**Background**

Schools and parents want a toy that shows how water carries force. The product is a kit for a small model forklift. A child builds it, then raises and lowers the fork with water-filled syringes, one of them worked by hand. A pallet, a box and a driver figure come with it. It is for children from eight years, on tables and dry floors indoors. We expect to sell 30,000 kits a year.

**Goals**

- A child builds the kit without tools or glue, and can take it apart again.
- The fork lifts at least 50 mm and picks the pallet up from the floor.
- It carries 40 g on the fork, pallet and box included, without tipping.
- The load stays where it is left when the child lets go of the pump.
- The pump can be parked on the truck.
- The body looks yellow and black from outside.

**Constraints**

- Built truck, without the hand pump and the line to it: at most 290 mm long, 90 mm wide and 270 mm high.
- Complete kit, dry: at most 350 g.
- For flat packing, no loose piece is thicker than 30 mm when laid down.
- A thumb may push the pump with 50 N against the end of its travel. Nothing may break or leak.
- A child holding the truck may press on the fork with 20 N, at the middle of the pallet. Nothing may break.
- Toy safety to EN 71 for this age, and the phthalate limits for toys.

---

**What the loads ask**

The rated load is only 0.39 N. Children's hands set the strength: 50 N on the pump and 20 N on the fork. Balance sets the payload, because a light truck carries its load ahead of the front axle.

**Flat board, locked by rubber**

Two moulded half shells would make a quick body, but half of a 70 mm wide body is 35 mm deep, which breaks the 30 mm packing limit. I use 51 flat pieces of 2.5 mm MDF that slot together. Board makes up about four fifths of the estimated mass, so 4 mm board would add 60 % to that share and pass 350 g.

Friction alone would let joints work loose, and glue is ruled out. The tabs that have to hold therefore pass through their slots and are locked outside. A round 9.5 mm tab has a 5.6 mm neck for a rubber ring of 6 mm bore. A long tab has a wedge-shaped notch at each end for an elastic band. Both are seated so that the rubber is squeezed at least 0.3 mm against board of nominal thickness. There are 27 rings and 18 bands.

Laser cutting suits this: slots need 0.3 mm of play, 0.1 for the cut and 0.2 for the board's thickness, and a cutting die would crush the edges that the fits depend on. At 30,000 kits a year that makes 1.5 million pieces; the laser hours and their cost are still to be worked out. Colour is printed on one face before cutting, so handed coloured pieces are cut as mirror images.

**Which syringe, and which way up**

A 5 ml syringe of 13 mm bore moves 5,000 / 133 = 38 mm, too little. A 10 ml syringe of 16 mm bore, graduated to 12 ml, gives 60 mm. A 20 ml one adds force that nothing needs. Two equal syringes make the fork follow the hand one to one.

With its nozzle down, the mast syringe would lift by pressure. Its thumb disc would then start some 120 mm above the floor, and the carriage would need hangers about 100 mm long beside the barrel. I stand the nozzle up and put the carriage directly on the disc. Pulling the hand plunger now raises the fork by suction. At 0.75 bar the piston gives 201 mm² × 0.075 N/mm² = 15 N, or 12 N after an estimated 3 N of seal friction. Load, carriage and guide friction ask little over 1 N.

**Mast and carriage**

The barrel's flange sits in slots of two upright rails. Two sliders grip the thumb disc and run against the rails with 0.25 mm of play. The cheeks stop under the rail heads and on the foot plate, which gives 25 + 32.5 = 57.5 mm of travel.

Pressing 20 N on the fork puts 20 × 86.5 = 1,730 N·mm into the sliders, or 47 N at each end of their 36.5 mm height. A 10 mm wide rail bent flat by that at mid-span would see 47 × 86 / 4 / 10.4 = 97 N/mm². Thin MDF bears about 23. Two guide strips, 14 mm deep, therefore stand on edge between the sliders. Even with the whole couple in them they see 1,730 / 2 / 82 = 11 N/mm².

The thumb's 50 N presses the cheeks on the foot plate. Its tabs hand the force to the rails, which also hold the flange, so it stays within the mast. The foot plate sees 25 N × 8.2 mm / 20.8 mm³ = 10 N/mm².

**Forks**

Each tine carries 10 N at the pallet's middle. At its thinnest root, 13.7 mm deep, the stress is 10 × 49.5 / 78 = 6.3 N/mm². A 6 mm beech pin and a ringed tab through the carriage plate hold each fork. Leverage puts 10 × 69 / 12.75 − 10 = 44 N on the pin at each fork. Over 10.3 mm to the cheek that makes 21 N/mm², well within the 100 or so that beech bears.

The tine tops travel from 22.5 to 80 mm above the floor. The pallet's deck lies 27.5 mm up, so the tines enter with 5 mm to spare.

**Staying upright**

The front axle sits at the front of the body, 86 mm ahead of the rear one. I estimate that the truck's weight restores 6,000 g·mm about it. With the pallet centred 119 mm ahead of the axle, 40 g asks 4,760 g·mm. Driven home, until the box meets the forks' tabs, the pallet sits 25 mm closer. Ballast would add margin, but the rated load does without it. If overloaded with the fork raised, the truck tips 7 degrees and stands on toes at the foot of the mast.

**Wheels and round pieces**

Board wheels of 41 and 31 mm run on 6 mm beech dowels, sawn to length and tumbled. Spacers and sleeves are cut from one polypropylene tube, 8.5 × 6.5 mm. The six end caps are polypropylene, moulded in one shot per kit. They have 1 degree of draft, and six ribs set 0.35 mm under the dowel's diameter. Fork discs and tube collars are die-cut foam.

**The water line**

A phthalate-free soft PVC tube, 7 mm outside and 3 mm bore, is stretched over the 4 mm nozzles. I estimate that it seals to 5.5 bar; the thumb makes 50 / 201 = 0.25 N/mm², or 2.5 bar. The tube needs a bend radius of about three diameters, so it loops to 240 mm above the floor before it drops behind the mast. It then runs through the body and leaves at the rear. Openings of 40 × 24 mm in bulkhead and floor let a finger lead it round. There are no cables.

**Building and refilling**

The child sets driver, seat and spines on the main deck, then adds the inner frames and rear plate. The mast closes round syringe and carriage, and the bulkhead drops over its necks to lock it on. While the hull is open, the tube is threaded and the line filled and bled. With the carriage up, the free end goes on the mast nozzle. Floor, sides and roof close the body; wheels, forks and load come last. To refill, pull the tube off that nozzle. Removing rings, bands and end caps opens the rest of the truck.

**Check against the brief**

- No tools or glue, and reversible: met by the joints; whether a child of eight manages it is to be tested.
- Lift of 50 mm, from the floor: met, 57.5 mm for the fork. The pallet rises some 50 mm, since the tines droop there by 0.5 / 36.5 × 86.5 = 1.2 mm in the sliders' play and by up to 0.3 / 24 × 86.5 = 1.1 mm in the cheeks' slots.
- 40 g without tipping: met on estimate at the outer pallet position, where the limit is about 50 g; to be tested.
- Load stays put: two seals of some 3 N each against 0.6 N of load and carriage; to be tested.
- Pump parks on the truck: the 18 mm barrel presses through 17.4 mm throats in two cradles; to be tested.
- Yellow and black outside: not met in full. Rear deck, window frame and bulkhead are bare board and must be printed too; the purple bands must be ordered in black or yellow. Whether the cut edges may stay brown is to be asked of the buyer.
- Size: met, 263 mm long with the load on, 81 mm wide over the tabs, 240 mm high over the tube.
- Mass: estimated at 255 to 290 g; to be weighed.
- Packing: met; the thickest piece is a syringe, 21 mm across its flange.
- 50 N on the pump: met for the board by the sums above; sealing to be tested.
- 20 N on the fork: met for forks, pin and guide strips by the sums above; to be tested for the sliders. If a slider's top edge took the 47 N alone, the 9.4 mm of board beside the thumb disc's slot would see 47 × 8.4 / 9.8 = 40 N/mm², too much, so the guide strips must relieve it. With 0.25 mm of play at both, the sliders touch the rails first, and the strips bear once a rail has given some 0.3 mm. At mid-span that takes only about 0.3 × 48 × 3,000 × 13 / 86³ = 0.9 N; the rail heads are stiffer, so their give has to be worked out before release, and the test must include the top of the travel. If they give too little, the strips' play must shrink to less than 0.25 × 24 / 36.5 = 0.16 mm, so that the strips bear first. If the mast sides' necks took it all, they would see 10 × 109 / 88 = 12 N/mm².
- EN 71 and phthalates: to be tested.

Four weak spots remain, the first two open until tested. There is no ballast, so the tipping margin is small; if the truck tips at 40 g, its tail needs a weight. The tube has no barbs or clips on the nozzles; if it leaks under the thumb's 50 N, clips must be added. The box lids hold by friction only. The hand syringe has to travel along with the truck.

design.py (build123d, millimetres) builds the pieces and their assembly, and ends with product, the parts list, where each made piece names the folder of its shop programs. Its other words: bodies: what moves as one, the first standing still; joins: how the copies of a body hold; joints: a tree, each at 0 in the pose drawn; loose: taken away before the rest moves; stops: copies that meet at the end of a range; couples: gears, screws, belts and cables; rolls: how it runs on the floor; cables: drawn only; order: each copy with the way it comes from, and how far; show: about six seconds of the product at work; along: threaded on before the wire is fixed; tube: a soft hose that may be pinched shut; in_place: wound, tied or threaded where it sits; yearly: how many are made in a year; spec: the ratings, loads, sizes and flows of such a product; drives: what moves each axis; tools: tool points with their payload. Part 1 of 2:

FILE: design.py
"""Hydraulic forklift kit: laser-cut board, locked by rubber rings and bands, lifted by two syringes."""
from math import cos, radians, sin, tan

from build123d import *

# x is forward, y across, z up. A corner of an outline is (u, v) or (u, v, radius).

# Board, tabs and what locks them
T = 2.5
PLAY = 0.3  # of a tab in its slot: 0.1 for the cut and 0.2 for the board's thickness (EN 622-1)
CLOSE = 0.2  # along the slots of the carriage, where only cut edges meet and the tines would magnify more
LEAD = 0.4  # lead-in at the corners of a plain tab
TAB, SMALL_TAB = 12, 5  # plain tabs
RING_BORE, RING_CORD = 6, 2.5
RING_TAB, RING_NECK, RING_TAB_OUT = 9.5, 5.6, 5.5
RING_SEAT = 0.95  # the neck squeezes the ring 0.3 against the board
BAND_CORD, BAND_BEND = 1.5, 0.85  # as fitted: stretching thins the 1.8 cord to between 1.6 and 1.35
BAND_TAB, BAND_NOTCH, BAND_TAB_OUT = 24, 1.6, 5
BAND_SEAT = 0.3  # the notch leaves 1.05 above the board, and so squeezes even the thinnest band by 0.3
BAND_RAMP = 30  # the notch's lead-in: its mouth is as wide as the cord, so that the band draws itself in and wedges on the board

# Inner faces of the lengthwise plates, from the middle
SIDE_Y, FRAME_Y, SPINE_Y = 32.5, 23.5, 17.5

# Body
FLOOR_Z, DECK_Z, ROOF_Z = 8, 55, 143.5
FLOOR_TOP, DECK_TOP = FLOOR_Z + T, DECK_Z + T
REAR_X, NOSE_X = -112, 17.5
FLOOR_HALF, SKIRT = 28.5, (-61, -28)
FLOOR_TAB_X, DECK_TAB_X, DECK_RING_X, ROOF_TAB_X = -44.5, -48, -93, -42
ROOF_X, ROOF_HALF = (-66.5, -17), 39
SIDE_RING_Z = 68.5
REAR_PLATE_X, REAR_PLATE_TOP, REAR_RING_Z = -107.5, 81.5, 70.5
BULKHEAD_X, BULKHEAD_Z, BULKHEAD_TOP = 10, 44, 97
BULKHEAD_EAR = [(SIDE_Y, 78, 3), (26, 82, 3), (23, BULKHEAD_TOP, 6), (9, BULKHEAD_TOP, 5), (7, 85, 5)]
BULKHEAD_LAP_Z = 72  # where bulkhead and mast sides are halved
TOWER_X = (-103, -71)  # the frames rise through the main deck
FRAME_TAB_X, SPINE_TAB_X = -14, -36
KEEL_X, KEEL_HOLE = (-99, -59), 8  # the spines stand on the floor plate, astride the rear axle
ARCH_Z = 33.5
TAIL, TAIL_LENGTH = ((-100.4, 11), 102), 44  # slanted plates: a point of the face, and the angle
TAIL_STEP, TAIL_NOTCH, TAIL_RING, TAIL_TAB, TAIL_TAB_WIDTH = 23, 14, 27.5, 14, 7
REAR_DECK, REAR_DECK_LENGTH = ((REAR_PLATE_X, REAR_PLATE_TOP), 15), 42
CRADLE_AT, CRADLE_WIDTH, CRADLE_HEIGHT, CRADLE_AXIS, HUMPS_WIDTH = 21, 31, 21, 14.5, 27
HUMP = [(HUMPS_WIDTH / 2, 0), (HUMPS_WIDTH / 2, 4, 1), (7, 8, 2.5), (1, 4.3, 1), (1, T)]
SCREEN, SCREEN_LENGTH = ((-64.3, 90), 85), 53.4
SCREEN_TAB, SCREEN_TAB_WIDTH = 26, 16
SCREEN_WINDOW = (26.75, 37.5, 44)  # the middle's place along the plate, height, width
SIDE_FRONT = [(-9, ROOF_Z + T, 12.5), (5.5, 119.5, 120), (22.7, 74, 45), (22.7, 44, 21), (-8, 44, 2), (-20.7, 33.2, 3),
              (-27.3, 3.5, 2), (-62.2, 3.5, 2), (-71.5, ARCH_Z, 6)]
CAB_WINDOW = [(-53.7, 135.5, 1), (-15.8, 135.5, 1.5), (-8.4, 122), (-10.4, 118.6, 4.5), (-2.3, 101.3, 5), (0.8, 101),
              (5.4, 87), (-6.7, 78.5, 20), (-9.6, 65.2, 1), (-27.2, 65.2, 1), (-36.6, 96, 13), (-56.9, 96, 2)]

# Cab
SEAT_Z, SEAT_X, SEAT_HALF = 82.5, (-58, -32), 22.5
SEAT_TOP = SEAT_Z + T
SEAT_TAB_X, DRIVER_TAB_X, LIMB_RING_X, BACK_TONGUE = -37.5, -45.5, -41, 14
SEAT_BASE = [(-25.5, DECK_TOP), (-25.5, 66, 3), (-30, 67, 1.5), (-33, SEAT_Z, 1.5), (SEAT_X[0] - PLAY, SEAT_Z), (-60, 94, 1.5)]
BACK_X, BACK_TOP = -54.5, 104
KEY_X, KEY_Z, KEY_TABS = -42.5, 101, [(-12, -5), (3.5, 12)]
DRIVER_Y, LIMB_Y = -15.25, 4  # he sits on the right, with his left hand at the rim of the wheel
TORSO = [(-37.5, 116.5, 6), (-41, 119.5, 5), (-51.8, 119.5, 8), (-50.6, 98, 40), (-51.5, SEAT_TOP, 3), (-31, SEAT_TOP, 5)]
ARM = [(-38.5, 95.3), (-37, 103), (-19, 99), (-16, 95.6, 2), (-12.6, 99.6, 2), (-14.8, 102, 1.5), (-20, 102.2, 4),
       (-28, 105.8, 8), (-33, 107)]
BENT_LEG = [(-25, 82.5, 4), (-25, DECK_TOP + 0.5, 1.5), (-10, DECK_TOP + 0.5, 1), (-10.5, 61, 1.5), (-15, 63, 2),
            (-18, 68.5, 2), (-16.7, 87.8, 1.5), (-26, 93, 25)]
STRETCHED_LEG = [(-27, 82.5, 6), (-18, 70, 10), (-14.5, 62.5, 1.5), (-4.5, 66.5, 1.2), (-5, 69, 1.2), (-9, 68.5, 2),
                 (-20, 88.2, 3), (-28, 93, 20)]
TRUNK = [(-37, 113, 10), (-38.3, 103, 20), (-38.3, 90, 5), (-35, SEAT_TOP), (-50, SEAT_TOP, 1), (-49.5, 98, 30), (-50.5, 113, 8)]
HEAD = [(-47.5, 117.5, 8), (-43.7, 123, 2), (-45, 126, 5), (-45.2, 128.6), (-46.3, 128.8, 0.5), (-46.2, 130, 0.5),
        (-45.4, 130.3), (-44.4, 135.6, 5.2), (-34.3, 135.6, 5.2), (-33.3, 130.2), (-31, 129.4, 0.3), (-31.2, 128.5, 0.3),
        (-33.8, 128.5), (-33.2, 125.3, 0.4), (-34.5, 125), (-35, 122, 1), (-37.6, 121.6, 1)]
DASH, DASH_LENGTH, DASH_HALF, DASH_RING = ((-8.1, 77.1), 42), 21, 23, 10.5
DASH_EDGE = [(T, 5), (0, 5, 0.5), (0, DASH_HALF, 2), (DASH_LENGTH + 2, DASH_HALF, 3), (DASH_LENGTH + 2, 8, 3), (DASH_LENGTH - 2, 6, 1)]
COLUMN_WIDTH, COLUMN_LENGTH, COLUMN_TIP = 9, 16, 2
COLUMN_FOOT, COLUMN_SHOULDER = 14, 11
LATCH, LATCH_SLIT, LATCH_ROOT, BARB = 2, 0.7, T, 0.55  # it strains by 0.45 % as the wheel goes on, and its slit shuts at 0.65 %
STEERING_D, STEERING_RIM, STEERING_SPOKE = 17, 2.5, 6

# Wheels
FRONT_X, WHEELBASE, FRONT_D, REAR_D = 1, 86, 41, 31
AXLES = [(FRONT_X, FRONT_D / 2), (FRONT_X - WHEELBASE, REAR_D / 2)]
TREADS, TREAD_WIDTH, FRONT_TREAD, REAR_TREAD = 24, 0.5, 2, 1.5
WHEEL_Y = 30
DOWEL_D, DOWEL_LEAD = 6, 0.3
DOWEL_PLAY, DOWEL_RUN = 0.4, 0.5  # the dowel is sanded to 0.1 either way, and holes and sockets pass one that is 0.2 over
BUSH_D, BUSH_BORE, SPACER_FLOAT = 8.5, 6.5, 0.5  # spacers and sleeves are lengths of one stock tube
SPACER_LENGTH = WHEEL_Y - FRAME_Y - T - SPACER_FLOAT
CAP_D, CAP_HEIGHT = 15.5, 5.5
CAP_WALL, CAP_HUB, DRAFT = 1.4, 1.1, 1
CAP_RIBS, CAP_RIB_D, CAP_GRIP = 6, 1, 0.35  # ribs that bite into the dowel, by 0.25 even on a thin one
CAP_SOCKET = CAP_HEIGHT - CAP_WALL
AXLE_LENGTH = 2 * (WHEEL_Y + T + CAP_SOCKET - 0.1)

# Mast
MAST_X, MAST_DEPTH, MAST_HALF, MAST_TOP = 33.5, 25, 22.5, 117.5
MAST_REAR, MAST_FRONT = MAST_X - MAST_DEPTH / 2, MAST_X + MAST_DEPTH / 2
FOOT_TOP, FOOT_RING_X = FLOOR_TOP + T, 28
TOE_X, TOE_Z = 39, 5.5  # an overloaded truck tips by 7 degrees and stands on these toes
MAST_SHOULDER, HEAD_Z, MAST_RING_Z = 89, 99.5, 109
RAIL_HALF, RAIL_FOOT_HALF, RAIL_FOOT_Z = 5, 7.5, 17
CLIP_X, CLIP_HALF, CLIP_NOTCH = 16, 11, 1.3
GUIDE_Y = SPINE_Y - T
GUIDE_PLAY = 0.7  # across its slots, which run into those of the mast side and so take two boards

# Syringe, measured from the mouth of its barrel. Its scale runs to 12 ml, a stroke of 60, of which the lift takes 57.5.
# Its nozzle is a Luer slip, ISO 80369-7: 4 at the tip, 6 % taper.
BARREL_D, BORE, BARREL_LENGTH, BORE_LENGTH, CONE = 18, 16, 79, 78, 2
NOZZLE_D, NOZZLE_BORE, NOZZLE_LENGTH, NOZZLE_OFFSET, LUER = 4, 2.8, 9, 4.5, 0.06
NOZZLE_TIP = BARREL_LENGTH + CONE + NOZZLE_LENGTH
FLANGE_LENGTH, FLANGE_WIDTH, FLANGE_TIP, FLANGE_T = 30, 21, 10, 1.6
FLANGE_CORNER, EAR_RIBS, EAR_RIB = 3, (12.7, 13.9), (0.6, 6, 0.15)  # grip ribs: from the axis; width, length, height
TICKS, TICK_PITCH = 12, 5
PLUNGER_LENGTH, THUMB_D, THUMB_T = 86, 19.5, 1.5
RIB_T, RIB_WIDTH, RIB_NECK, RIB_TAPER = 1.2, 15.2, 11, 28
PISTON_LENGTH, PISTON_GRIP = 9, 0.1
BUTTON_NECK, BUTTON_R, BUTTON_Z = 3.5, 5, (3, 5)  # holds the piston on the plunger
FLANGE_SLOT, THUMB_SLOT, END_FLOAT = 17.5, 14, 0.3  # what holds flange and thumb disc
MOUTH_Z = MAST_RING_Z - FLANGE_T / 2
MAST_DRAWN = 26.5
HAND_DRAWN = 33  # drawn far enough to hold the water for the whole descent
THUMB_Z = MOUTH_Z + BORE_LENGTH - MAST_DRAWN - PLUNGER_LENGTH
COLLAR_D, COLLAR_T = 26.5, 8
TUBE_D, TUBE_WAY = 7, 8.5
TUBE_BORE = 3  # soft PVC, stretched by a third and more over the nozzle, seals to 5.5 bar and holds a pull of some 19 N
TUBE_CLIP_X, TUBE_OUT_Z, LOOP_X, LOOP_Z = 14.8, 66, -17.5, 236
TUBE_DROP_X, TUBE_LOW_Z = 17, 41  # behind the mast and under the main deck
DECK_WAY_X, DECK_WAY = -79, 34  # a slot for the tube
BULKHEAD_WAY_Z, FLOOR_WAY_X, HAND_HOLE = 41, -16, (40, 24)  # openings through which a finger leads the tube round its bend
HAND_AT, HAND_ROLL = (33.5, -188), 63  # it lies on its collar and an ear of its flange
HAND_Z = COLLAR_D / 2 + NOZZLE_OFFSET * cos(radians(HAND_ROLL))

# Carriage and forks, half raised
PIN_X, PIN_Z = 51, 60.5
CHEEK_Y = 11.7  # cheek, guide and mast side lie side by side, and run free on the thickest board
CHEEK_Z, CHEEK_TOP = 45.5, 74.5
SLIDE_PLAY = 0.25  # a side
SLIDER_TOP, SLIDER_TAB, SLIDER_TABS, CHEEK_WEB = 82, 9, (52.5, 67.5), 4
SLIDER_X = (MAST_REAR + T + SLIDE_PLAY, MAST_FRONT - 2 * T - SLIDE_PLAY)
APRON_X, APRON_HALF, APRON_Z, APRON_TOP = 62.5, 29, 52.8, 75
CHEEK_TAB, CHEEK_KEY, CHEEK_KEY_Z = 10, 3, 69.5
ARROW_X, ARROW_Z, ARROW_EAR = 58.5, 76.5, 4
ARROW = [(0, -2.2), (1.9, 0), (0.9, 0), (0.9, 2)]
FORK_Y, BOSS_R, FORK_Z, TINE_Z, TINE_X = 22, 11.5, 37.5, 55, 136
SEAT_REAR = 84  # the tine is level from here on, 10.6 behind the middle of a pallet that is driven home
TINE_TIP = [(85, FORK_Z, 10), (TINE_X, 48.5, 2), (TINE_X, TINE_Z, 3)]
TINE_ROOT = [(SEAT_REAR, TINE_Z, 4), (76, 52.8, 0.5), (75, 51.2), (70.5, 51.2), (70.5, APRON_Z - PLAY, 1)]
DISC_D, DISC_T = 21, 6
FOAM_GRIP = 2  # die-cut foam strays by up to 1
DISC_SQUEEZE = 0.5  # each foam disc presses its fork onto a sleeve, and that onto the cheek
SLEEVE_LENGTH, PIN_CAP_Y = FORK_Y - CHEEK_Y - T, FORK_Y + T + DISC_T - DISC_SQUEEZE
PIN_LENGTH = 2 * (PIN_CAP_Y + CAP_SOCKET - 0.1)
RISE, DESCENT = HEAD_Z - CHEEK_TOP, CHEEK_Z - FOOT_TOP

# Pallet and crate
PALLET_X, PALLET_LENGTH, PALLET_HALF, LEG_Y, LEG_HEIGHT = 120, 44, 40, 32.5, 27.5
LEG_ARCH, LEG_TABS = (27, 14), [(-17, -9.5), (-3.25, 3.25), (9.5, 17)]
CRATE_X, LID, LID_MOUTH, WALL_Y, WALL_HEIGHT, WALL_LAP = 122, 52, 5.5, 19, 42, 3
WALL_TABS = [(-14, -6), (-0.5, 14)]
SPRING_TAB, SPRING_RELIEF = 7, 0.7
PRONG, SPRING_SLIT, SPRING_DEPTH = 1.8, 2.2, 7.5
SPRING_GRIP = 0.25  # 0.05 to 0.45 as cut: each prong strains by 0.4 %, and by 0.75 % at most
SPRING_LEAD, SPRING_LAND = (0.3, 1), 0.5  # a lead-in of 17 degrees: a lid goes on with some 15 N
CRATE_Z = TINE_Z + T
LANDED, WITHDRAWN = LEG_HEIGHT - TINE_Z, 60  # the lift at which the pallet stands; the way that frees the tines
HOME = CRATE_X - LID / 2 - (APRON_X + T + RING_TAB_OUT) - CLOSE / 2  # the way further in, until the load meets the forks' tabs


def on(slant, u, v=0):
    """The point u along a slanted plate and v above its face."""
    (x, z), angle = slant
    c, s = cos(radians(angle)), sin(radians(angle))
    return x + u * c - v * s, z + u * s + v * c


def under_rear_deck(x):
    (x0, z0), angle = REAR_DECK
    return x, z0 + (x - x0) * tan(radians(angle))


def at(point, angle=0):
    return Location((*point, 0), (0, 0, angle))


def outline(corners):
    with BuildSketch() as shape:
        Polygon(*[corner[:2] for corner in corners], align=None)
        for u, v, *radius in corners:
            if radius:
                fillet(shape.vertices().sort_by_distance((u, v, 0))[0], radius[0])
    return shape.sketch


def both_sides(half):
    """The corners of one half, and their mirror image about v."""
    return half + [(-u, *rest) for u, *rest in reversed(half) if u]


def both_edges(half):
    """The same about u, for a plate that lies along the truck."""
    return half + [(u, -v, *rest) for u, v, *rest in reversed(half)]


def block(u0, u1, v0, v1):
    return outline([(u0, v0), (u1, v0), (u1, v1), (u0, v1)])


def slot(length, play=PLAY):
    with BuildSketch() as shape:
        Rectangle(length + play, T + PLAY)
    return shape.sketch


def plain_tab(width=TAB):
    """Ends flush with the plate that it enters. Tabs stand on v = 0 and point along v."""
    return outline(both_sides([(width / 2, 0), (width / 2, T, LEAD)]))


def ring_tab():
    """A round head over a neck, for a rubber ring."""
    with BuildSketch() as shape:
        add(outline(both_sides([(RING_TAB / 2, 0), (RING_TAB / 2, T + RING_TAB_OUT - 0.9, 2.5), (0, T + RING_TAB_OUT + 0.3, 7)])))
        with Locations((0, T + RING_SEAT)), GridLocations(RING_NECK + RING_CORD, 0, 2, 1):
            Circle(RING_CORD / 2, mode=Mode.SUBTRACT)
    return shape.sketch


def band_notches(length):
    """A wedge with a round bottom in each end of a tab; the band's middle lies on v = 0."""
    r, mouth = BAND_CORD / 2, length / 2 + LEAD
    point = length / 2 - BAND_NOTCH + r - r / tan(radians(BAND_RAMP / 2))
    with BuildSketch() as shape:
        add(outline([(point, -r, r), (mouth, -r), (mouth, (mouth - point) * tan(radians(BAND_RAMP)) - r)]))
        mirror(about=Plane.YZ)
    return shape.sketch


def band_tabs(spans=((-BAND_TAB / 2, BAND_TAB / 2),)):
    """A row of tabs, notched at both ends of the row for an elastic band."""
    with BuildSketch() as shape:
        for u0, u1 in spans:
            add(outline([(u0, 0), (u1, 0), (u1, T + BAND_TAB_OUT, 2.5), (u0, T + BAND_TAB_OUT, 2.5)]))
        with Locations((0, T + BAND_SEAT)):
            add(band_notches(spans[-1][1] - spans[0][0]), mode=Mode.SUBTRACT)
    return shape.sketch


def slots(spans):
    with BuildSketch() as shape:
        for u0, u1 in spans:
            with Locations(((u0 + u1) / 2, 0)):
                add(slot(u1 - u0))
    return shape.sketch


def edge_pair(u, half):
    """Places for tabs on both long edges of a plate that lies along u."""
    return at((u, half)), at((u, -half), 180)


def end_pair(half, v):
    """Places for tabs on both ends of a plate that stands across the truck."""
    return at((half, v), -90), at((-half, v), 90)


def across(u, inner):
    """Middles of the slots for a pair of lengthwise plates, in a plate that lies along u."""
    return (u, inner + T / 2), (u, -inner - T / 2)


def upright(inner, v):
    """The same, in a plate that stands across the truck."""
    return at((inner + T / 2, v), 90), at((-inner - T / 2, v), 90)


def left_hand(piece):
    """The board is printed on its upper face only, so the left one of a coloured pair is cut as a mirror image."""
    with BuildPart() as part:
        mirror(piece, about=Plane.YZ)
    return part.part


# ---- Body

def make_side_panel():
    rear_edge = [(*on(TAIL, TAIL_STEP), 2), on(TAIL, TAIL_LENGTH + 0.5), (REAR_X, on(TAIL, TAIL_LENGTH + 0.5)[1]),
                 (*on(REAR_DECK, -4, T), 4.5), (*on(REAR_DECK, 38.5, T), 4.5), (ROOF_X[0], ROOF_Z, 1),
                 (ROOF_X[1] + PLAY, ROOF_Z), (ROOF_X[1] + PLAY, ROOF_Z + T)]
    with BuildPart() as part:
        with BuildSketch():
            add(outline(rear_edge + SIDE_FRONT))
            add(outline(CAB_WINDOW), mode=Mode.SUBTRACT)
            with Locations((ROOF_TAB_X, ROOF_Z)):
                add(band_tabs())
            with Locations((FLOOR_TAB_X, FLOOR_Z + T / 2), (DECK_TAB_X, DECK_Z + T / 2)):
                add(slot(BAND_TAB), mode=Mode.SUBTRACT)
            with Locations(at((DECK_RING_X, DECK_Z + T / 2)), *[at((x + T / 2, SIDE_RING_Z), 90) for x in (REAR_PLATE_X, BULKHEAD_X)]):
                add(slot(RING_TAB), mode=Mode.SUBTRACT)
            with Locations(at(on(SCREEN, SCREEN_TAB, T / 2), SCREEN[1])):
                add(slot(SCREEN_TAB_WIDTH), mode=Mode.SUBTRACT)
        extrude(amount=T)
    return part.part


def make_left_side_panel():
    return left_hand(make_side_panel())


def make_inner_frame():
    left, right = BULKHEAD_X - PLAY / 2, BULKHEAD_X + T + PLAY / 2
    with BuildPart() as part:
        with BuildSketch():
            add(outline([on(TAIL, 0), (TAIL[0][0], FLOOR_TOP), (NOSE_X, FLOOR_TOP, 1), (NOSE_X, DECK_Z, 2), (right, DECK_Z, LEAD),
                         (right, BULKHEAD_Z), (left, BULKHEAD_Z), (left, DECK_Z, LEAD), (TOWER_X[1], DECK_Z),
                         (*under_rear_deck(TOWER_X[1]), 1), (*under_rear_deck(TOWER_X[0]), 1),
                         (TOWER_X[0], DECK_Z), on(TAIL, (DECK_Z - TAIL[0][1]) / sin(radians(TAIL[1])))]))
            with Locations(at(on(REAR_DECK, CRADLE_AT), REAR_DECK[1])):
                add(outline(both_sides(HUMP)))
            with Locations(at((FRAME_TAB_X, DECK_Z)), *[at((x, FLOOR_TOP), 180) for x, _ in AXLES]):
                add(plain_tab())
            with Locations(at(on(TAIL, TAIL_RING), TAIL[1])):
                add(ring_tab())
            with Locations(at(on(TAIL, TAIL_TAB), TAIL[1])):
                add(plain_tab(TAIL_TAB_WIDTH))
            with Locations(*AXLES):
                Circle((DOWEL_D + DOWEL_RUN) / 2, mode=Mode.SUBTRACT)
        extrude(amount=T)
    return part.part


def make_floor():
    half = [(TAIL[0][0], FLOOR_HALF, 1), (SKIRT[0] - 3, FLOOR_HALF, 1), (SKIRT[0], SIDE_Y), (SKIRT[1], SIDE_Y),
            (SKIRT[1] + 3, FLOOR_HALF, 1), (NOSE_X, FLOOR_HALF, 2)]
    with BuildPart() as part:
        with BuildSketch():
            add(outline(both_edges(half)))
            with Locations(*edge_pair(FLOOR_TAB_X, SIDE_Y)):
                add(band_tabs())
            with Locations(*[place for x, _ in AXLES for place in across(x, FRAME_Y)], at((BULKHEAD_X + T / 2, 0), 90)):
                add(slot(TAB), mode=Mode.SUBTRACT)
            with Locations((FLOOR_WAY_X, 0)):
                RectangleRounded(*HAND_HOLE, 2 * T, mode=Mode.SUBTRACT)
        extrude(amount=T)
    return part.part


def make_main_deck():
    with BuildPart() as part:
        with BuildSketch():
            add(block(REAR_X, BULKHEAD_X, -SIDE_Y, SIDE_Y))
            with Locations(*edge_pair(DECK_TAB_X, SIDE_Y)):
                add(band_tabs())
            with Locations(*edge_pair(DECK_RING_X, SIDE_Y)):
                add(ring_tab())
            with Locations(*across(sum(TOWER_X) / 2, FRAME_Y)):
                add(slot(TOWER_X[1] - TOWER_X[0]), mode=Mode.SUBTRACT)
            with Locations(*across(sum(KEEL_X) / 2, SPINE_Y)):
                add(slot(KEEL_X[1] - KEEL_X[0]), mode=Mode.SUBTRACT)
            with Locations(*across(FRAME_TAB_X, FRAME_Y), *across(SPINE_TAB_X, SPINE_Y)):
                add(slot(TAB), mode=Mode.SUBTRACT)
            with Locations(at((BACK_X + T / 2, 0), 90)):
                add(slot(RING_TAB), mode=Mode.SUBTRACT)
            with Locations((DECK_WAY_X, 0)):
                SlotOverall(DECK_WAY, TUBE_WAY, mode=Mode.SUBTRACT)
        extrude(amount=T)
    return part.part


def make_spine():
    """Stands on the floor plate, carries the seat, and rises through the rear deck as a cradle for the hand syringe."""
    rear = REAR_PLATE_X + T
    throat = (BARREL_D - 0.6) / 2
    cradle = both_sides([(CRADLE_WIDTH / 2, 0), (CRADLE_WIDTH / 2, CRADLE_HEIGHT, 3.3), (throat, CRADLE_HEIGHT, 3.3), (throat, CRADLE_AXIS)])
    with BuildPart() as part:
        with BuildSketch():
            add(outline([(rear, DECK_TOP), (KEEL_X[0], DECK_TOP), (KEEL_X[0], FLOOR_TOP, 1), (KEEL_X[1], FLOOR_TOP, 1), (KEEL_X[1], DECK_TOP), *SEAT_BASE,
                         (*on(SCREEN, 4, -PLAY / 2), LEAD), on(SCREEN, 0, -PLAY / 2), on(SCREEN, 0, T + PLAY / 2),
                         on(REAR_DECK, REAR_DECK_LENGTH), under_rear_deck(rear)]))
            with Locations(at(on(REAR_DECK, CRADLE_AT), REAR_DECK[1])):
                add(outline(cradle))
            with Locations(on(REAR_DECK, CRADLE_AT, CRADLE_AXIS)):
                Circle(BARREL_D / 2 + PLAY, mode=Mode.SUBTRACT)
            with Locations(at(on(REAR_DECK, CRADLE_AT, T + BAND_SEAT), REAR_DECK[1])):
                add(band_notches(CRADLE_WIDTH), mode=Mode.SUBTRACT)
            with Locations(at((rear, REAR_RING_Z), 90)):
                add(ring_tab())
            with Locations((SEAT_TAB_X, SEAT_Z)):
                add(plain_tab(SMALL_TAB))
            with Locations(at((SPINE_TAB_X, DECK_TOP), 180)):
                add(plain_tab())
            with Locations(AXLES[1]):
                SlotCenterPoint((0, -KEEL_HOLE / 2), (0, 0), KEEL_HOLE, mode=Mode.SUBTRACT)
        extrude(amount=T)
    return part.part


def make_left_spine():
    return left_hand(make_spine())


def make_rear_plate():
    with BuildPart() as part:
        with BuildSketch():
            add(block(-SIDE_Y, SIDE_Y, DECK_TOP, REAR_PLATE_TOP))
            with Locations(*end_pair(SIDE_Y, SIDE_RING_Z)):
                add(ring_tab())
            with Locations(*upright(SPINE_Y, REAR_RING_Z)):
                add(slot(RING_TAB), mode=Mode.SUBTRACT)
            with Locations((0, TUBE_OUT_Z)):
                Circle(TUBE_WAY / 2, mode=Mode.SUBTRACT)  # the tube leaves here
        extrude(amount=T)
    return part.part


def make_tail_plate():
    half = [(T, TAIL_NOTCH / 2), (0, TAIL_NOTCH / 2), (0, FLOOR_HALF, 1), (TAIL_STEP, FLOOR_HALF), (TAIL_STEP, SIDE_Y + T, 0.5),
            (TAIL_LENGTH, SIDE_Y + T, 0.5)]
    with BuildPart() as part:
        with BuildSketch():
            add(outline(both_edges(half)))
            with Locations(*across(TAIL_RING, FRAME_Y)):
                add(slot(RING_TAB), mode=Mode.SUBTRACT)
            with Locations(*across(TAIL_TAB, FRAME_Y)):
                add(slot(TAIL_TAB_WIDTH), mode=Mode.SUBTRACT)
        extrude(amount=T)
    return part.part


def make_rear_deck():
    with BuildPart() as part:
        with BuildSketch():
            add(block(0, REAR_DECK_LENGTH, -SIDE_Y, SIDE_Y))
            with Locations(*across(CRADLE_AT, SPINE_Y)):
                add(slot(CRADLE_WIDTH), mode=Mode.SUBTRACT)
            with Locations(*across(CRADLE_AT, FRAME_Y)):
                add(slot(HUMPS_WIDTH), mode=Mode.SUBTRACT)
        extrude(amount=T)
    return part.part


def make_window_frame():
    with BuildPart() as part:
        with BuildSketch():
            add(block(0, SCREEN_LENGTH, -SIDE_Y, SIDE_Y))
            with Locations(*edge_pair(SCREEN_TAB, SIDE_Y)):
                add(plain_tab(SCREEN_TAB_WIDTH))
            with Locations((SCREEN_WINDOW[0], 0)):
                RectangleRounded(*SCREEN_WINDOW[1:], 2, mode=Mode.SUBTRACT)
        extrude(amount=T)
    return part.part


def make_roof():
    with BuildPart() as part:
        with BuildSketch():
            with Locations((sum(ROOF_X) / 2, 0)):
                RectangleRounded(ROOF_X[1] - ROOF_X[0], 2 * ROOF_HALF, 2)
            with Locations(*across(ROOF_TAB_X, SIDE_Y)):
                add(slot(BAND_TAB), mode=Mode.SUBTRACT)
        extrude(amount=T)
    return part.part


def make_bulkhead():
    """Drops over the necks of the mast sides, and so locks the mast to the body."""
    inner, outer = SPINE_Y - PLAY / 2, SPINE_Y + T + PLAY / 2
    with BuildPart() as part:
        with BuildSketch():
            add(outline(both_sides([(inner, FLOOR_TOP, 1), (inner, BULKHEAD_LAP_Z), (outer, BULKHEAD_LAP_Z), (outer, BULKHEAD_Z, 1),
                                    (SIDE_Y, BULKHEAD_Z, 1), *BULKHEAD_EAR])))
            with Locations(*end_pair(SIDE_Y, SIDE_RING_Z)):
                add(ring_tab())
            with Locations(at((0, FLOOR_TOP), 180)):
                add(plain_tab())
            with Locations((0, BULKHEAD_WAY_Z)):
                RectangleRounded(*HAND_HOLE, 2 * T, rotation=90, mode=Mode.SUBTRACT)
        extrude(amount=T)
    return part.part


# ---- Cab

def make_seat():
    with BuildPart() as part:
        with BuildSketch():
            with Locations((sum(SEAT_X) / 2, 0)):
                RectangleRounded(SEAT_X[1] - SEAT_X[0], 2 * SEAT_HALF, 2)
            with Locations(*across(SEAT_TAB_X, SPINE_Y), (DRIVER_TAB_X, DRIVER_Y)):
                add(slot(SMALL_TAB), mode=Mode.SUBTRACT)
            with Locations((LIMB_RING_X, DRIVER_Y + LIMB_Y + T / 2)):
                add(slot(RING_TAB), mode=Mode.SUBTRACT)
            with Locations(at((BACK_X + T / 2, 0), 90)):
                add(slot(BACK_TONGUE), mode=Mode.SUBTRACT)
        extrude(amount=T)
    return part.part


def make_seat_back():
    """Its tongue passes the seat and is ringed under the main deck, which locks the seat on the spines."""
    with BuildPart() as part:
        with BuildSketch():
            add(outline(both_sides([(BACK_TONGUE / 2, DECK_TOP, LEAD), (BACK_TONGUE / 2, SEAT_TOP), (SEAT_HALF, SEAT_TOP), (SEAT_HALF, BACK_TOP, 1.5)])))
            with Locations(at((0, DECK_TOP), 180)):
                add(ring_tab())
        extrude(amount=T)
    return part.part


def make_driver():
    """Head and trunk: the middle layer of the figure."""
    with BuildPart() as part:
        with BuildSketch():
            add(outline(TRUNK + HEAD))
            with Locations(at((DRIVER_TAB_X, SEAT_TOP), 180)):
                add(plain_tab(SMALL_TAB))
            with Locations(at((KEY_X, KEY_Z), 90)):
                add(slot(BAND_TAB), mode=Mode.SUBTRACT)
        extrude(amount=T)
    return part.part


def limbs(leg, ringed=False):
    with BuildPart() as part:
        with BuildSketch():
            add(outline(TORSO + leg + ARM))
            if ringed:
                with Locations(at((LIMB_RING_X, SEAT_TOP), 180)):
                    add(ring_tab())
            with Locations(at((KEY_X, KEY_Z), 90)):
                add(slots(KEY_TABS), mode=Mode.SUBTRACT)
        extrude(amount=T)
    return part.part


def make_right_limbs():
    return limbs(BENT_LEG)


def make_left_limbs():
    return limbs(STRETCHED_LEG, ringed=True)


def make_driver_key():
    with BuildPart() as part:
        with BuildSketch():
            add(block(-LIMB_Y, 0, -BAND_TAB / 2, BAND_TAB / 2))
            with Locations(at((-LIMB_Y, 0), 90)):
                add(band_tabs(KEY_TABS))
            mirror(about=Plane.YZ)
        extrude(amount=T)
    return part.part


def make_dashboard():
    with BuildPart() as part:
        with BuildSketch():
            add(outline(both_edges(DASH_EDGE)))
            with Locations(*across(DASH_RING, SPINE_Y), at((DASH_RING, 0), 90)):
                add(slot(RING_TAB), mode=Mode.SUBTRACT)
        extrude(amount=T)
    return part.part


def make_steering_column():
    """A solid post, ringed under the dashboard, takes what pushes and turns the wheel; a slim latch in one edge only keeps the wheel on."""
    edge, catch = COLUMN_WIDTH / 2, COLUMN_LENGTH + T + PLAY
    tip, barb = catch + COLUMN_TIP, edge + PLAY / 2 + BARB
    half = [(0, COLUMN_FOOT / 2, 0.5), (T, COLUMN_FOOT / 2, 1), (T, edge, 1), (COLUMN_LENGTH - T, edge, 1), (COLUMN_LENGTH - 1, COLUMN_SHOULDER / 2, 0.5),
            (COLUMN_LENGTH, COLUMN_SHOULDER / 2), (COLUMN_LENGTH, edge), (catch, edge), (tip, edge - LEAD)]
    with BuildPart() as part:
        with BuildSketch():
            add(outline(both_edges(half)))
            add(outline([(catch, edge - LEAD), (tip, edge - LEAD), (catch + LEAD, barb), (catch, barb)]))
            with Locations(at((0, 0), 90)):
                add(ring_tab())
            with Locations((tip, edge - LATCH - LATCH_SLIT / 2)):
                SlotOverall(2 * (tip - LATCH_ROOT), LATCH_SLIT, mode=Mode.SUBTRACT)
        extrude(amount=T)
    return part.part


def make_steering_wheel():
    with BuildPart() as part:
        with BuildSketch():
            Circle(STEERING_D / 2)
            Circle(STEERING_D / 2 - STEERING_RIM, mode=Mode.SUBTRACT)
            Rectangle(STEERING_SPOKE, STEERING_D - STEERING_RIM)
            add(slot(COLUMN_WIDTH), rotation=90, mode=Mode.SUBTRACT)
        extrude(amount=T)
    return part.part


# ---- Wheels

def wheel(d, tread):
    with BuildPart() as part:
        with BuildSketch():
            Circle(d / 2)
            with PolarLocations(d / 2, TREADS):
                Rectangle(2 * tread, TREAD_WIDTH, mode=Mode.SUBTRACT)
            Circle((DOWEL_D + DOWEL_PLAY) / 2, mode=Mode.SUBTRACT)
        extrude(amount=T)
    return part.part


def make_front_wheel():
    return wheel(FRONT_D, FRONT_TREAD)


def make_rear_wheel():
    return wheel(REAR_D, REAR_TREAD)


def dowel(length):
    with BuildPart() as part:
        Cylinder(DOWEL_D / 2, length)
        chamfer(part.edges().filter_by(GeomType.CIRCLE), DOWEL_LEAD)
    return part.part


def make_axle():
    return dowel(AXLE_LENGTH)


def make_cross_pin():
    return dowel(PIN_LENGTH)


def plain_ring(d, bore, length):
    with BuildPart() as part:
        with BuildSketch():
            Circle(d / 2)
            Circle(bore / 2, mode=Mode.SUBTRACT)
        extrude(amount=length)
    return part.part


def make_spacer():
    return plain_ring(BUSH_D, BUSH_BORE, SPACER_LENGTH)


def make_sleeve():
    return plain_ring(BUSH_D, BUSH_BORE, SLEEVE_LENGTH)


def make_cap():
    """Open toward z = 0: a ribbed socket that grips the dowel, inside a skirt."""
    lean = CAP_SOCKET * tan(radians(DRAFT))
    bore, skirt = (DOWEL_D + DOWEL_PLAY) / 2 + lean, CAP_D / 2 - CAP_WALL
    with BuildPart() as part:
        with BuildSketch(Plane.XZ):
            add(outline([(0, CAP_SOCKET), (bore - lean, CAP_SOCKET, 0.4), (bore, 0), (bore + CAP_HUB, 0),
                         (bore + CAP_HUB + lean, CAP_SOCKET, 0.4), (skirt - lean, CAP_SOCKET, 0.4), (skirt, 0), (CAP_D / 2, 0),
                         (CAP_D / 2 - CAP_HEIGHT * tan(radians(DRAFT)), CAP_HEIGHT, 0.6), (0, CAP_HEIGHT)]))
        revolve(axis=Axis.Z)
        with Locations((0, 0, LEAD + CAP_RIB_D / 2)), PolarLocations((DOWEL_D - CAP_GRIP + CAP_RIB_D) / 2, CAP_RIBS, start_angle=30):
            Cylinder(CAP_RIB_D / 2, CAP_SOCKET - LEAD, align=(Align.CENTER, Align.CENTER, Align.MIN))
            Cone(LEAD / 4, CAP_RIB_D / 2, CAP_RIB_D / 2 + LEAD / 2, align=(Align.CENTER, Align.CENTER, Align.MAX))
    return part.part


# ---- Mast

def make_mast_side():
    """Its neck passes the bulkhead; the lobe behind it stands on the main deck and carries the dashboard."""
    left, right = BULKHEAD_X, BULKHEAD_X + T
    step = HEAD_Z - PLAY
    with BuildPart() as part:
        with BuildSketch():
            add(outline([(right, FOOT_TOP), (TOE_X, FOOT_TOP), (TOE_X, TOE_Z, 2), (MAST_FRONT, TOE_Z, 2), (MAST_FRONT, step), (MAST_FRONT - T, step),
                         (MAST_FRONT - T, MAST_TOP), (MAST_REAR + T, MAST_TOP), (MAST_REAR + T, step), (MAST_REAR, step), (MAST_REAR, MAST_SHOULDER, 3),
                         (right + PLAY / 2, MAST_SHOULDER, 1), (right + PLAY / 2, BULKHEAD_LAP_Z), (left - PLAY / 2, BULKHEAD_LAP_Z), (left - PLAY / 2, MAST_SHOULDER, 2),
                         on(DASH, DASH_LENGTH), on(DASH, T), (on(DASH, T)[0], DECK_TOP, 1), (right, DECK_TOP)]))
            with Locations(at((MAST_X, MAST_TOP)), at((MAST_FRONT - T, MAST_RING_Z), -90), at((MAST_REAR + T, MAST_RING_Z), 90),
                           at((FOOT_RING_X, FOOT_TOP), 180), at(on(DASH, DASH_RING), DASH[1])):
                add(ring_tab())
        extrude(amount=T)
    return part.part


def make_left_mast_side():
    return left_hand(make_mast_side())


def make_rail():
    """Its head takes an ear of the barrel's flange and its foot a tab of the lower stop, so that a push against the stop stays in the two rails."""
    with BuildPart() as part:
        with BuildSketch():
            add(outline(both_sides([(RAIL_FOOT_HALF, FLOOR_TOP - 3, 0.5), (RAIL_FOOT_HALF, RAIL_FOOT_Z, 2), (RAIL_HALF, RAIL_FOOT_Z + T, 2),
                                    (RAIL_HALF, HEAD_Z, 3), (MAST_HALF, HEAD_Z, 0.5), (MAST_HALF, MAST_TOP)])))
            with Locations(*upright(SPINE_Y, MAST_RING_Z), (0, FLOOR_TOP + T / 2)):
                add(slot(RING_TAB), mode=Mode.SUBTRACT)
            with Locations((0, MAST_RING_Z)):
                Rectangle(FLANGE_SLOT, FLANGE_T + END_FLOAT, mode=Mode.SUBTRACT)
        extrude(amount=T)
    return part.part


def make_guide():
    """Stands between the tabs of the two sliders, close beside a cheek, and takes on edge what would bend the rails: 20 N on the tines"""
    with BuildPart() as part:
        with BuildSketch():
            add(block(SLIDER_X[0] + T + SLIDE_PLAY, SLIDER_X[1] - SLIDE_PLAY, FOOT_TOP, MAST_TOP))
            with Locations(at((MAST_X, MAST_TOP)), at((MAST_X, FOOT_TOP), 180)):
                add(plain_tab(SMALL_TAB))
        extrude(amount=T)
    return part.part


def make_mast_foot():
    inner, gap = SPINE_Y - PLAY / 2, RAIL_FOOT_HALF + PLAY
    half = [(MAST_REAR + T, gap), (BULKHEAD_X + T, gap, 1), (BULKHEAD_X + T, MAST_HALF, 1), (TOE_X - PLAY, MAST_HALF, 0.5), (TOE_X - PLAY, inner),
            (MAST_FRONT + 2, inner, 1), (MAST_FRONT + 2, gap, 1), (MAST_FRONT - T, gap)]
    with BuildPart() as part:
        with BuildSketch():
            add(outline(both_edges(half)))
            with Locations(at((MAST_FRONT - T, 0), -90), at((MAST_REAR + T, 0), 90)):
                add(ring_tab())
            with Locations(*across(FOOT_RING_X, SPINE_Y)):
                add(slot(RING_TAB), mode=Mode.SUBTRACT)
            with Locations(*across(MAST_X, GUIDE_Y)):
                Rectangle(SMALL_TAB + PLAY, T + GUIDE_PLAY, mode=Mode.SUBTRACT)
        extrude(amount=T)
    return part.part


def make_mast_top():
    """Guides the barrel; a band over the two horns at its rear holds the tube."""
    half = [(CLIP_X, CLIP_HALF, 1.5), (MAST_REAR, CLIP_HALF), (MAST_REAR, MAST_HALF, 0.5), (MAST_FRONT, MAST_HALF, 0.5),
            (MAST_FRONT, 7, 1), (MAST_FRONT + T, 4.5, 3)]
    with BuildPart() as part:
        with BuildSketch():
            add(outline(both_edges(half)))
            with Locations(*across(MAST_X, SPINE_Y)):
                add(slot(RING_TAB), mode=Mode.SUBTRACT)
            with Locations(*across(MAST_X, GUIDE_Y)):
                Rectangle(SMALL_TAB + PLAY, T + GUIDE_PLAY, mode=Mode.SUBTRACT)
            with Locations((MAST_X, 0)):
                Circle(BARREL_D / 2 + PLAY, mode=Mode.SUBTRACT)
            with Locations((TUBE_CLIP_X, 0)):
                Circle(TUBE_WAY / 2, mode=Mode.SUBTRACT)
            with Locations(*edge_pair(MAST_REAR - BAND_CORD / 2 - PLAY, CLIP_HALF - CLIP_NOTCH + BAND_CORD / 2)):
                Circle(BAND_CORD / 2, mode=Mode.SUBTRACT)
        extrude(amount=T)
    return part.part


# ---- Carriage

def make_slider():
    """Two of these hold the thumb disc between them and run on the rails; their tabs run along the guides and between the mast sides."""
    with BuildPart() as part:
        with BuildSketch():
            add(outline(both_sides([(CHEEK_Y, CHEEK_Z, 1), (CHEEK_Y, SLIDER_TOP, 2)])))
            with Locations(*[(0, z) for z in SLIDER_TABS]):
                RectangleRounded(2 * (SPINE_Y - SLIDE_PLAY), SLIDER_TAB, 1)
            with Locations((0, THUMB_Z + THUMB_T / 2)):
                Rectangle(THUMB_SLOT, THUMB_T + END_FLOAT, mode=Mode.SUBTRACT)
        extrude(amount=T)
    return part.part


def make_cheek():
    """Lies between the sliders' shoulders and a guide. The cross pin bears on the top of its hole."""
    rear, ear_x, ear_z = SLIDER_X[0] - CHEEK_WEB, ARROW_X - ARROW_EAR, ARROW_Z + ARROW_EAR
    with BuildPart() as part:
        with BuildSketch():
            add(outline([(rear, CHEEK_Z, 1), (MAST_FRONT, CHEEK_Z, 1), (MAST_FRONT, APRON_Z, 2), (APRON_X, APRON_Z), (APRON_X, ear_z, 3),
                         (ear_x, ear_z, 3), (ear_x, CHEEK_TOP, 1), (rear, CHEEK_TOP, 1)]))
            with Locations(at((APRON_X, PIN_Z), -90)):
                add(band_tabs([(-CHEEK_TAB / 2, CHEEK_TAB / 2)]))
            with Locations(at((APRON_X, CHEEK_KEY_Z), -90)):
                add(plain_tab(CHEEK_KEY))
            with Locations(*[at((x + T / 2, z), 90) for x in SLIDER_X for z in SLIDER_TABS]):
                add(slot(SLIDER_TAB, CLOSE), mode=Mode.SUBTRACT)
            with Locations((PIN_X, PIN_Z - DOWEL_PLAY / 2)):
                Circle((DOWEL_D + DOWEL_PLAY) / 2, mode=Mode.SUBTRACT)
            with Locations((ARROW_X, ARROW_Z)):
                add(outline(both_sides(ARROW)), mode=Mode.SUBTRACT)
        extrude(amount=T)
    return part.part


def make_carriage_plate():
    """It hangs on the cheeks' tabs and bears the forks' tabs: the play of each slot lies on its unloaded side, so that the tines stay level."""
    outside = FORK_Y + T + PLAY
    with BuildPart() as part:
        with BuildSketch():
            add(outline(both_sides([(outside, APRON_Z), (outside, APRON_Z - T, 0.5), (APRON_HALF, APRON_Z - T, 1), (APRON_HALF, APRON_TOP - 3.5, 2),
                                    (CHEEK_Y + T, APRON_TOP, 20)])))
            with Locations(*upright(FORK_Y, PIN_Z + CLOSE / 2)):
                add(slot(RING_TAB, CLOSE), mode=Mode.SUBTRACT)
            with Locations(*upright(CHEEK_Y, PIN_Z - CLOSE / 2)):
                add(slot(CHEEK_TAB, CLOSE), mode=Mode.SUBTRACT)
            with Locations(*upright(CHEEK_Y, CHEEK_KEY_Z - CLOSE / 2)):
                add(slot(CHEEK_KEY, CLOSE), mode=Mode.SUBTRACT)
        extrude(amount=T)
    return part.part


def make_fork():
    """The cross pin bears on the bottom of its hole, so that the play there does not lower the tine."""
    heel = PIN_X - 0.5
    with BuildPart() as part:
        with BuildSketch() as blank:
            add(outline([(heel, FORK_Z, 5.5), *TINE_TIP, *TINE_ROOT, (APRON_X, APRON_Z - PLAY), (APRON_X, PIN_Z + BOSS_R, 2),
                         (PIN_X, PIN_Z + BOSS_R), (heel, PIN_Z)]))
            with Locations((PIN_X, PIN_Z)):
                Circle(BOSS_R)
            fillet(blank.vertices().sort_by_distance((heel, PIN_Z - BOSS_R, 0))[0], 3)
            with Locations(at((APRON_X, PIN_Z), -90)):
                add(ring_tab())
            with Locations((PIN_X, PIN_Z + DOWEL_PLAY / 2)):
                Circle((DOWEL_D + DOWEL_PLAY) / 2, mode=Mode.SUBTRACT)
        extrude(amount=T)
    return part.part


def make_left_fork():
    return left_hand(make_fork())


def make_fork_disc():
    return plain_ring(DISC_D, DOWEL_D - FOAM_GRIP, DISC_T)


def make_collar():
    return plain_ring(COLLAR_D, TUBE_D - FOAM_GRIP, COLLAR_T)


# ---- Pallet and crate

def make_pallet_deck():
    with BuildPart() as part:
        with BuildSketch():
            RectangleRounded(PALLET_LENGTH, 2 * PALLET_HALF, 0.5)
            with Locations(*across(0, LEG_Y)):
                add(slots(LEG_TABS), mode=Mode.SUBTRACT)
            with GridLocations(0, 2 * PALLET_HALF, 1, 2):
                Rectangle(LEG_TABS[1][1] - LEG_TABS[1][0] + PLAY, 2 * (PALLET_HALF - LEG_Y - T / 2), mode=Mode.SUBTRACT)
        extrude(amount=T)
    return part.part


def make_pallet_leg():
    span, rise = LEG_ARCH
    with BuildPart() as part:
        with BuildSketch() as blank:
            with Locations((0, -LEG_HEIGHT / 2)):
                RectangleRounded(PALLET_LENGTH, LEG_HEIGHT, 1.5)
            with Locations((0, rise - span / 2 - LEG_HEIGHT - 1)):
                Circle(span / 2 + 0.5, mode=Mode.SUBTRACT)
            for side in (-1, 1):
                fillet(blank.vertices().sort_by_distance((side * span / 2, -LEG_HEIGHT, 0))[0], 2)
            add(band_tabs(LEG_TABS))
        extrude(amount=T)
    return part.part


def make_crate_wall():
    """Four of these chase each other round; the split tabs spring into the notches of the lids."""
    top, tip = WALL_HEIGHT / 2, (SPRING_TAB + PLAY + SPRING_GRIP) / 2
    neck, crest, end = SPRING_SLIT / 2 + PRONG, T - SPRING_LEAD[1], SPRING_RELIEF / 2
    split_tab = outline(both_sides([(neck, 0), (tip, crest - SPRING_LAND), (tip, crest), (tip - SPRING_LEAD[0], T),
                                    (SPRING_SLIT / 2, T, 0.7), (SPRING_SLIT / 2, SPRING_LAND)]))
    relief = outline(both_sides([(end, -SPRING_DEPTH / 2, 0.3), (end, SPRING_DEPTH / 2)]))
    with BuildPart() as part:
        with BuildSketch():
            add(outline([(-WALL_Y, -top), (WALL_Y + T + WALL_LAP, -top, 1), (WALL_Y + T + WALL_LAP, top, 1), (-WALL_Y, top)]))
            with Locations(at((-WALL_Y, 0), 90)):
                add(band_tabs(WALL_TABS))
            with Locations(at((WALL_Y + T / 2, 0), 90)):
                add(slots(WALL_TABS), mode=Mode.SUBTRACT)
            with Locations(*edge_pair(0, top)):
                add(split_tab)
            with Locations(*edge_pair(0, top)):
                SlotOverall(2 * SPRING_DEPTH, SPRING_SLIT, rotation=90, mode=Mode.SUBTRACT)
                with Locations((0, -SPRING_DEPTH / 2)), GridLocations(2 * neck + SPRING_RELIEF, 0, 2, 1):
                    add(relief, mode=Mode.SUBTRACT)
        extrude(amount=T)
    return part.part


def make_crate_lid():
    with BuildPart() as part:
        with BuildSketch():
            RectangleRounded(LID, LID, 0.5)
            with PolarLocations(WALL_Y + T / 2, 4):
                add(slot(SPRING_TAB), rotation=90, mode=Mode.SUBTRACT)
            with PolarLocations(LID / 2, 4):
                Rectangle(LID - 2 * WALL_Y - T, LID_MOUTH, mode=Mode.SUBTRACT)
        extrude(amount=T)
    return part.part


# ---- Bought parts

def make_barrel():
    """Mouth at z = 0; the nozzle points up, off centre toward -y."""
    r, nozzle = BARREL_D / 2, NOZZLE_TIP - BARREL_LENGTH
    with BuildPart() as part:
        with BuildSketch() as flange:
            with BuildLine():
                ThreePointArc((FLANGE_LENGTH / 2, FLANGE_TIP / 2), (0, FLANGE_WIDTH / 2), (-FLANGE_LENGTH / 2, FLANGE_TIP / 2))
                Line((FLANGE_LENGTH / 2, FLANGE_TIP / 2), (FLANGE_LENGTH / 2, 0))
                Line((-FLANGE_LENGTH / 2, FLANGE_TIP / 2), (-FLANGE_LENGTH / 2, 0))
                mirror(about=Plane.XZ)
            make_face()
            fillet([corner for corner in flange.vertices() if abs(corner.Y) > 1], FLANGE_CORNER)
        extrude(amount=FLANGE_T)
        with BuildSketch():
            with Locations(*[(side * x, 0) for x in EAR_RIBS for side in (-1, 1)]):
                Rectangle(*EAR_RIB[:2])
        extrude(amount=-EAR_RIB[2])
        with BuildSketch(Plane.XZ):
            add(outline([(0, 0), (r, 0), (r, BARREL_LENGTH), (0, BARREL_LENGTH + CONE)]))
        revolve(axis=Axis.Z)
        with Locations((0, -NOZZLE_OFFSET, BARREL_LENGTH + nozzle / 2)):
            Cone((NOZZLE_D + LUER * nozzle) / 2, NOZZLE_D / 2, nozzle)
            Cylinder(NOZZLE_BORE / 2, nozzle + 2 * CONE, mode=Mode.SUBTRACT)
        with BuildSketch(Plane.XZ):
            add(outline([(0, 0), (BORE / 2, 0), (BORE / 2, BORE_LENGTH), (0, BORE_LENGTH + CONE)]))
        revolve(axis=Axis.Z, mode=Mode.SUBTRACT)
        for turn in (-120, 75):
            for ml in range(1, TICKS + 1):
                with BuildSketch(Plane.XZ.rotated((0, 0, turn))):
                    with Locations((r, BORE_LENGTH - ml * TICK_PITCH)):
                        Rectangle(0.4, 0.4)
                revolve(axis=Axis.Z, revolution_arc=60 if ml in (1, 5, 10, TICKS) else 30, mode=Mode.SUBTRACT)
    return part.part


def button(z):
    under, top = z + BUTTON_Z[0], z + BUTTON_Z[1]
    return [(BUTTON_NECK, z), (BUTTON_NECK, under), (BUTTON_R, under), (BUTTON_R, top), (0, top)]

def make_plunger():
    """Outer face of the thumb disc at z = 0."""
    seat = PLUNGER_LENGTH - PISTON_LENGTH
    ribs = both_sides([(RIB_NECK / 2, THUMB_T), (RIB_WIDTH / 2, RIB_TAPER), (RIB_WIDTH / 2, seat)])
    with BuildPart() as part:
        with BuildSketch(Plane.XZ):
            add(outline([(0, 0), (THUMB_D / 2, 0, 0.5), (THUMB_D / 2, THUMB_T, 0.5), (0, THUMB_T)]))
            add(outline([(0, seat - RIB_T), (RIB_WIDTH / 2 + 0.1, seat - RIB_T), (RIB_WIDTH / 2 + 0.1, seat),
                         *button(seat)]))
        revolve(axis=Axis.Z)
        for plane in (Plane.XZ, Plane.YZ):
            with BuildSketch(plane):
                add(outline(ribs))
            extrude(amount=RIB_T / 2, both=True)
    return part.part


def make_piston():
    """Rubber tip with two lips, on the plunger's button; its back at z = 0."""
    lip, waist = BORE / 2 + PISTON_GRIP, BORE / 2 - 0.6
    with BuildPart() as part:
        with BuildSketch(Plane.XZ):
            add(outline([(lip, 0, 0.5), (lip, 2, 0.5), (waist, 3), (waist, PISTON_LENGTH - 3), (lip, PISTON_LENGTH - 2, 0.5),
                         (lip, PISTON_LENGTH, 0.5), (0, PISTON_LENGTH + CONE - 0.2), *reversed(button(0))]))
        revolve(axis=Axis.Z)
    return part.part


def make_ring():
    with BuildPart() as part:
        Torus((RING_BORE + RING_CORD) / 2, RING_CORD / 2)
    return part.part


def band(length, width=T):
    """An elastic band, as it lies round necks of that length and width."""
    with BuildPart() as part:
        with BuildLine() as path:
            u, v = (length + BAND_CORD) / 2, (width + BAND_CORD) / 2
            FilletPolyline((0, -v), (u, -v), (u, v), (-u, v), (-u, -v), radius=[0] + [BAND_BEND] * 4, close=True)
        with BuildSketch(Plane.YZ):
            with Locations((-v, 0)):
                Circle(BAND_CORD / 2)
        sweep(path=path.wire())
    return part.part


def make_short_band():
    return band(BAND_TAB - 2 * BAND_NOTCH)


def make_crate_band():
    return band(WALL_TABS[-1][1] - WALL_TABS[0][0] - 2 * BAND_NOTCH)


def make_cradle_band():
    return band(CRADLE_WIDTH - 2 * BAND_NOTCH)


def make_pallet_band():
    return band(LEG_TABS[-1][1] - LEG_TABS[0][0] - 2 * BAND_NOTCH)


def make_carriage_band():
    return band(CHEEK_TAB - 2 * BAND_NOTCH, 2 * (CHEEK_Y + T))


def make_tube_band():
    """Hooked in both notches of the mast top, and doubled round the tube."""
    hook, back = MAST_REAR - BAND_CORD / 2 - PLAY, TUBE_CLIP_X - (TUBE_D + BAND_CORD) / 2
    y, z = CLIP_HALF - CLIP_NOTCH + BAND_CORD / 2, (T + BAND_CORD) / 2
    turn, bow = BAND_BEND, TUBE_D
    with BuildPart() as part:
        with BuildLine() as path:
            FilletPolyline((back, 0, z), (back, y, z), (hook, y, z), (hook, y, -z), (back, y, -z), (back, -y, -z), (hook, -y, -z), (hook, -y, z),
                           (back, -y, z), radius=[0, bow, turn, turn, bow, bow, turn, turn, bow], close=True)
        with BuildSketch(Plane.XZ):
            with Locations((back, z)):
                Circle(BAND_CORD / 2)
        sweep(path=path.wire())
    return part.part


MAST_SYRINGE = Pos(MAST_X, 0, MOUTH_Z)
HAND_SYRINGE = Pos(*HAND_AT, HAND_Z) * Rot(HAND_ROLL, 0, 0) * Location(Plane((0, 0, 0), x_dir=(0, -1, 0), z_dir=(-1, 0, 0)))
NOZZLE_SEAT = NOZZLE_TIP - COLLAR_T
UP, UNDER, FORWARD, REARWARD = (0, 0, 1), (0, 0, -1), (1, 0, 0), (-1, 0, 0)


def along_nozzle(syringe, z):
    return (syringe * Pos(0, -NOZZLE_OFFSET, z)).position


def tube_way():
    """From the mast nozzle over the loop, down behind the mast, through the body and out to the hand syringe: corners and bend radii."""
    loop = [((MAST_X, -NOZZLE_OFFSET, LOOP_Z), 22), ((LOOP_X, 0, LOOP_Z), 28), ((LOOP_X, 0, 193), 45), ((TUBE_CLIP_X, 0, 146), 50)]
    inside = [((TUBE_CLIP_X, 0, 102), 60), ((TUBE_DROP_X, 0, 86), 60), ((TUBE_DROP_X, 0, TUBE_LOW_Z), 3 * TUBE_D),
              ((DECK_WAY_X + DECK_WAY / 2, 0, TUBE_LOW_Z), 30), ((DECK_WAY_X - DECK_WAY / 2, 0, TUBE_OUT_Z), 28)]
    outside = [((-148, 0, TUBE_OUT_Z), 45), ((-177, -42, 51), 50), ((-151, -106, 34), 150), (along_nozzle(HAND_SYRINGE, NOZZLE_TIP + 24), 45)]
    corners, radii = zip(*loop, *inside, *outside)
    with BuildLine() as path:
        FilletPolyline(along_nozzle(MAST_SYRINGE, NOZZLE_SEAT), *corners, along_nozzle(HAND_SYRINGE, NOZZLE_SEAT), radius=radii)
    return path.wire()


def make_tube():
    with BuildPart() as part:
        with BuildSketch(Plane(along_nozzle(MAST_SYRINGE, NOZZLE_SEAT))):
            Circle(TUBE_D / 2)
            Circle(TUBE_BORE / 2, mode=Mode.SUBTRACT)
        sweep(path=tube_way())
    return part.part


# ---- Places

def lengthwise(inner, side, x=0, z=0):
    """A plate drawn in x and z, on the right (side -1) or the left (1)."""
    return Pos(x, inner + T if side > 0 else -inner, z) * Rot(90, 0, 0)


def turned_over(inner):
    """The mirror image of such a plate, on the left: its printed face looks outward."""
    return Location(Plane((0, inner, 0), x_dir=REARWARD, z_dir=(0, 1, 0)))


def crosswise(x, z=0):
    """A plate drawn in y and z, with its rear face at x."""
    return Location(Plane.YZ.offset(x)) * Pos(0, z)


def slanted(slant, u=0, v=0):
    x, z = on(slant, u, v)
    return Pos(x, 0, z) * Rot(0, -slant[1], 0)


def facing(side, x, y, z):
    """Its own z points outward on that side, from y off the middle."""
    return Pos(x, side * y, z) * Rot(-90 * side, 0, 0)


SIDES = (-1, 1)
RING_Y, BAND_Y, SPINE_MID = SIDE_Y + T + RING_SEAT, SIDE_Y + T + BAND_SEAT, SPINE_Y + T / 2
FIGURE = Pos(0, DRIVER_Y, 0)
SYRINGES = [(MAST_SYRINGE, MAST_DRAWN), (HAND_SYRINGE, HAND_DRAWN)]
CRATE_TURNS = [Pos(CRATE_X, 0, CRATE_Z + T + WALL_HEIGHT / 2) * Rot(0, 0, 90 * k) for k in range(4)]

if __name__ == "__main__":
    front_wheel, rear_wheel, axle, spacer, cap = make_front_wheel(), make_rear_wheel(), make_axle(), make_spacer(), make_cap()
    inner_frame, rail, guide = make_inner_frame(), make_rail(), make_guide()
    slider, cheek, sleeve, fork_disc = make_slider(), make_cheek(), make_sleeve(), make_fork_disc()
    barrel, plunger, piston, collar = make_barrel(), make_plunger(), make_piston(), make_collar()
    pallet_leg, crate_wall, crate_lid = make_pallet_leg(), make_crate_wall(), make_crate_lid()
    ring, short_band, crate_band, cradle_band, pallet_band = make_ring(), make_short_band(), make_crate_band(), make_cradle_band(), make_pallet_band()
    assembly = Compound(children=[
        Pos(0, 0, FLOOR_Z) * make_floor(),  # Floor-1
        *[lengthwise(FRAME_Y, s) * inner_frame for s in SIDES],  # Inner frame
        Pos(0, 0, DECK_Z) * make_main_deck(),  # Main deck-1
        lengthwise(SPINE_Y, -1) * make_spine(),  # Spine-1
        turned_over(SPINE_Y) * make_left_spine(),  # Left spine-1
        crosswise(REAR_PLATE_X + T) * Rot(0, 180, 0) * make_rear_plate(),  # Rear plate-1
        slanted(TAIL) * make_tail_plate(),  # Tail plate-1
        slanted(REAR_DECK) * make_rear_deck(),  # Rear deck-1
        slanted(SCREEN) * make_window_frame(),  # Window frame-1
        crosswise(BULKHEAD_X) * make_bulkhead(),  # Bulkhead-1
        lengthwise(SIDE_Y, -1) * make_side_panel(),  # Side panel-1
        turned_over(SIDE_Y) * make_left_side_panel(),  # Left side panel-1
        Pos(0, 0, ROOF_Z) * make_roof(),  # Roof-1
        Pos(0, 0, SEAT_Z) * make_seat(),  # Seat-1
        crosswise(BACK_X) * make_seat_back(),  # Seat back-1
        FIGURE * lengthwise(-T / 2, 1) * make_driver(),  # Driver-1
        FIGURE * crosswise(KEY_X - T / 2, KEY_Z) * make_driver_key(),  # Driver key-1
        FIGURE * lengthwise(LIMB_Y, -1) * make_right_limbs(),  # Right limbs-1
        FIGURE * lengthwise(LIMB_Y, 1) * make_left_limbs(),  # Left limbs-1
        slanted(DASH) * make_dashboard(),  # Dashboard-1
        slanted(DASH, DASH_RING + T / 2, T) * Rot(0, -90, 0) * make_steering_column(),  # Steering column-1
        slanted(DASH, DASH_RING, T + COLUMN_LENGTH) * make_steering_wheel(),  # Steering wheel-1
        lengthwise(SPINE_Y, -1) * make_mast_side(),  # Mast side-1
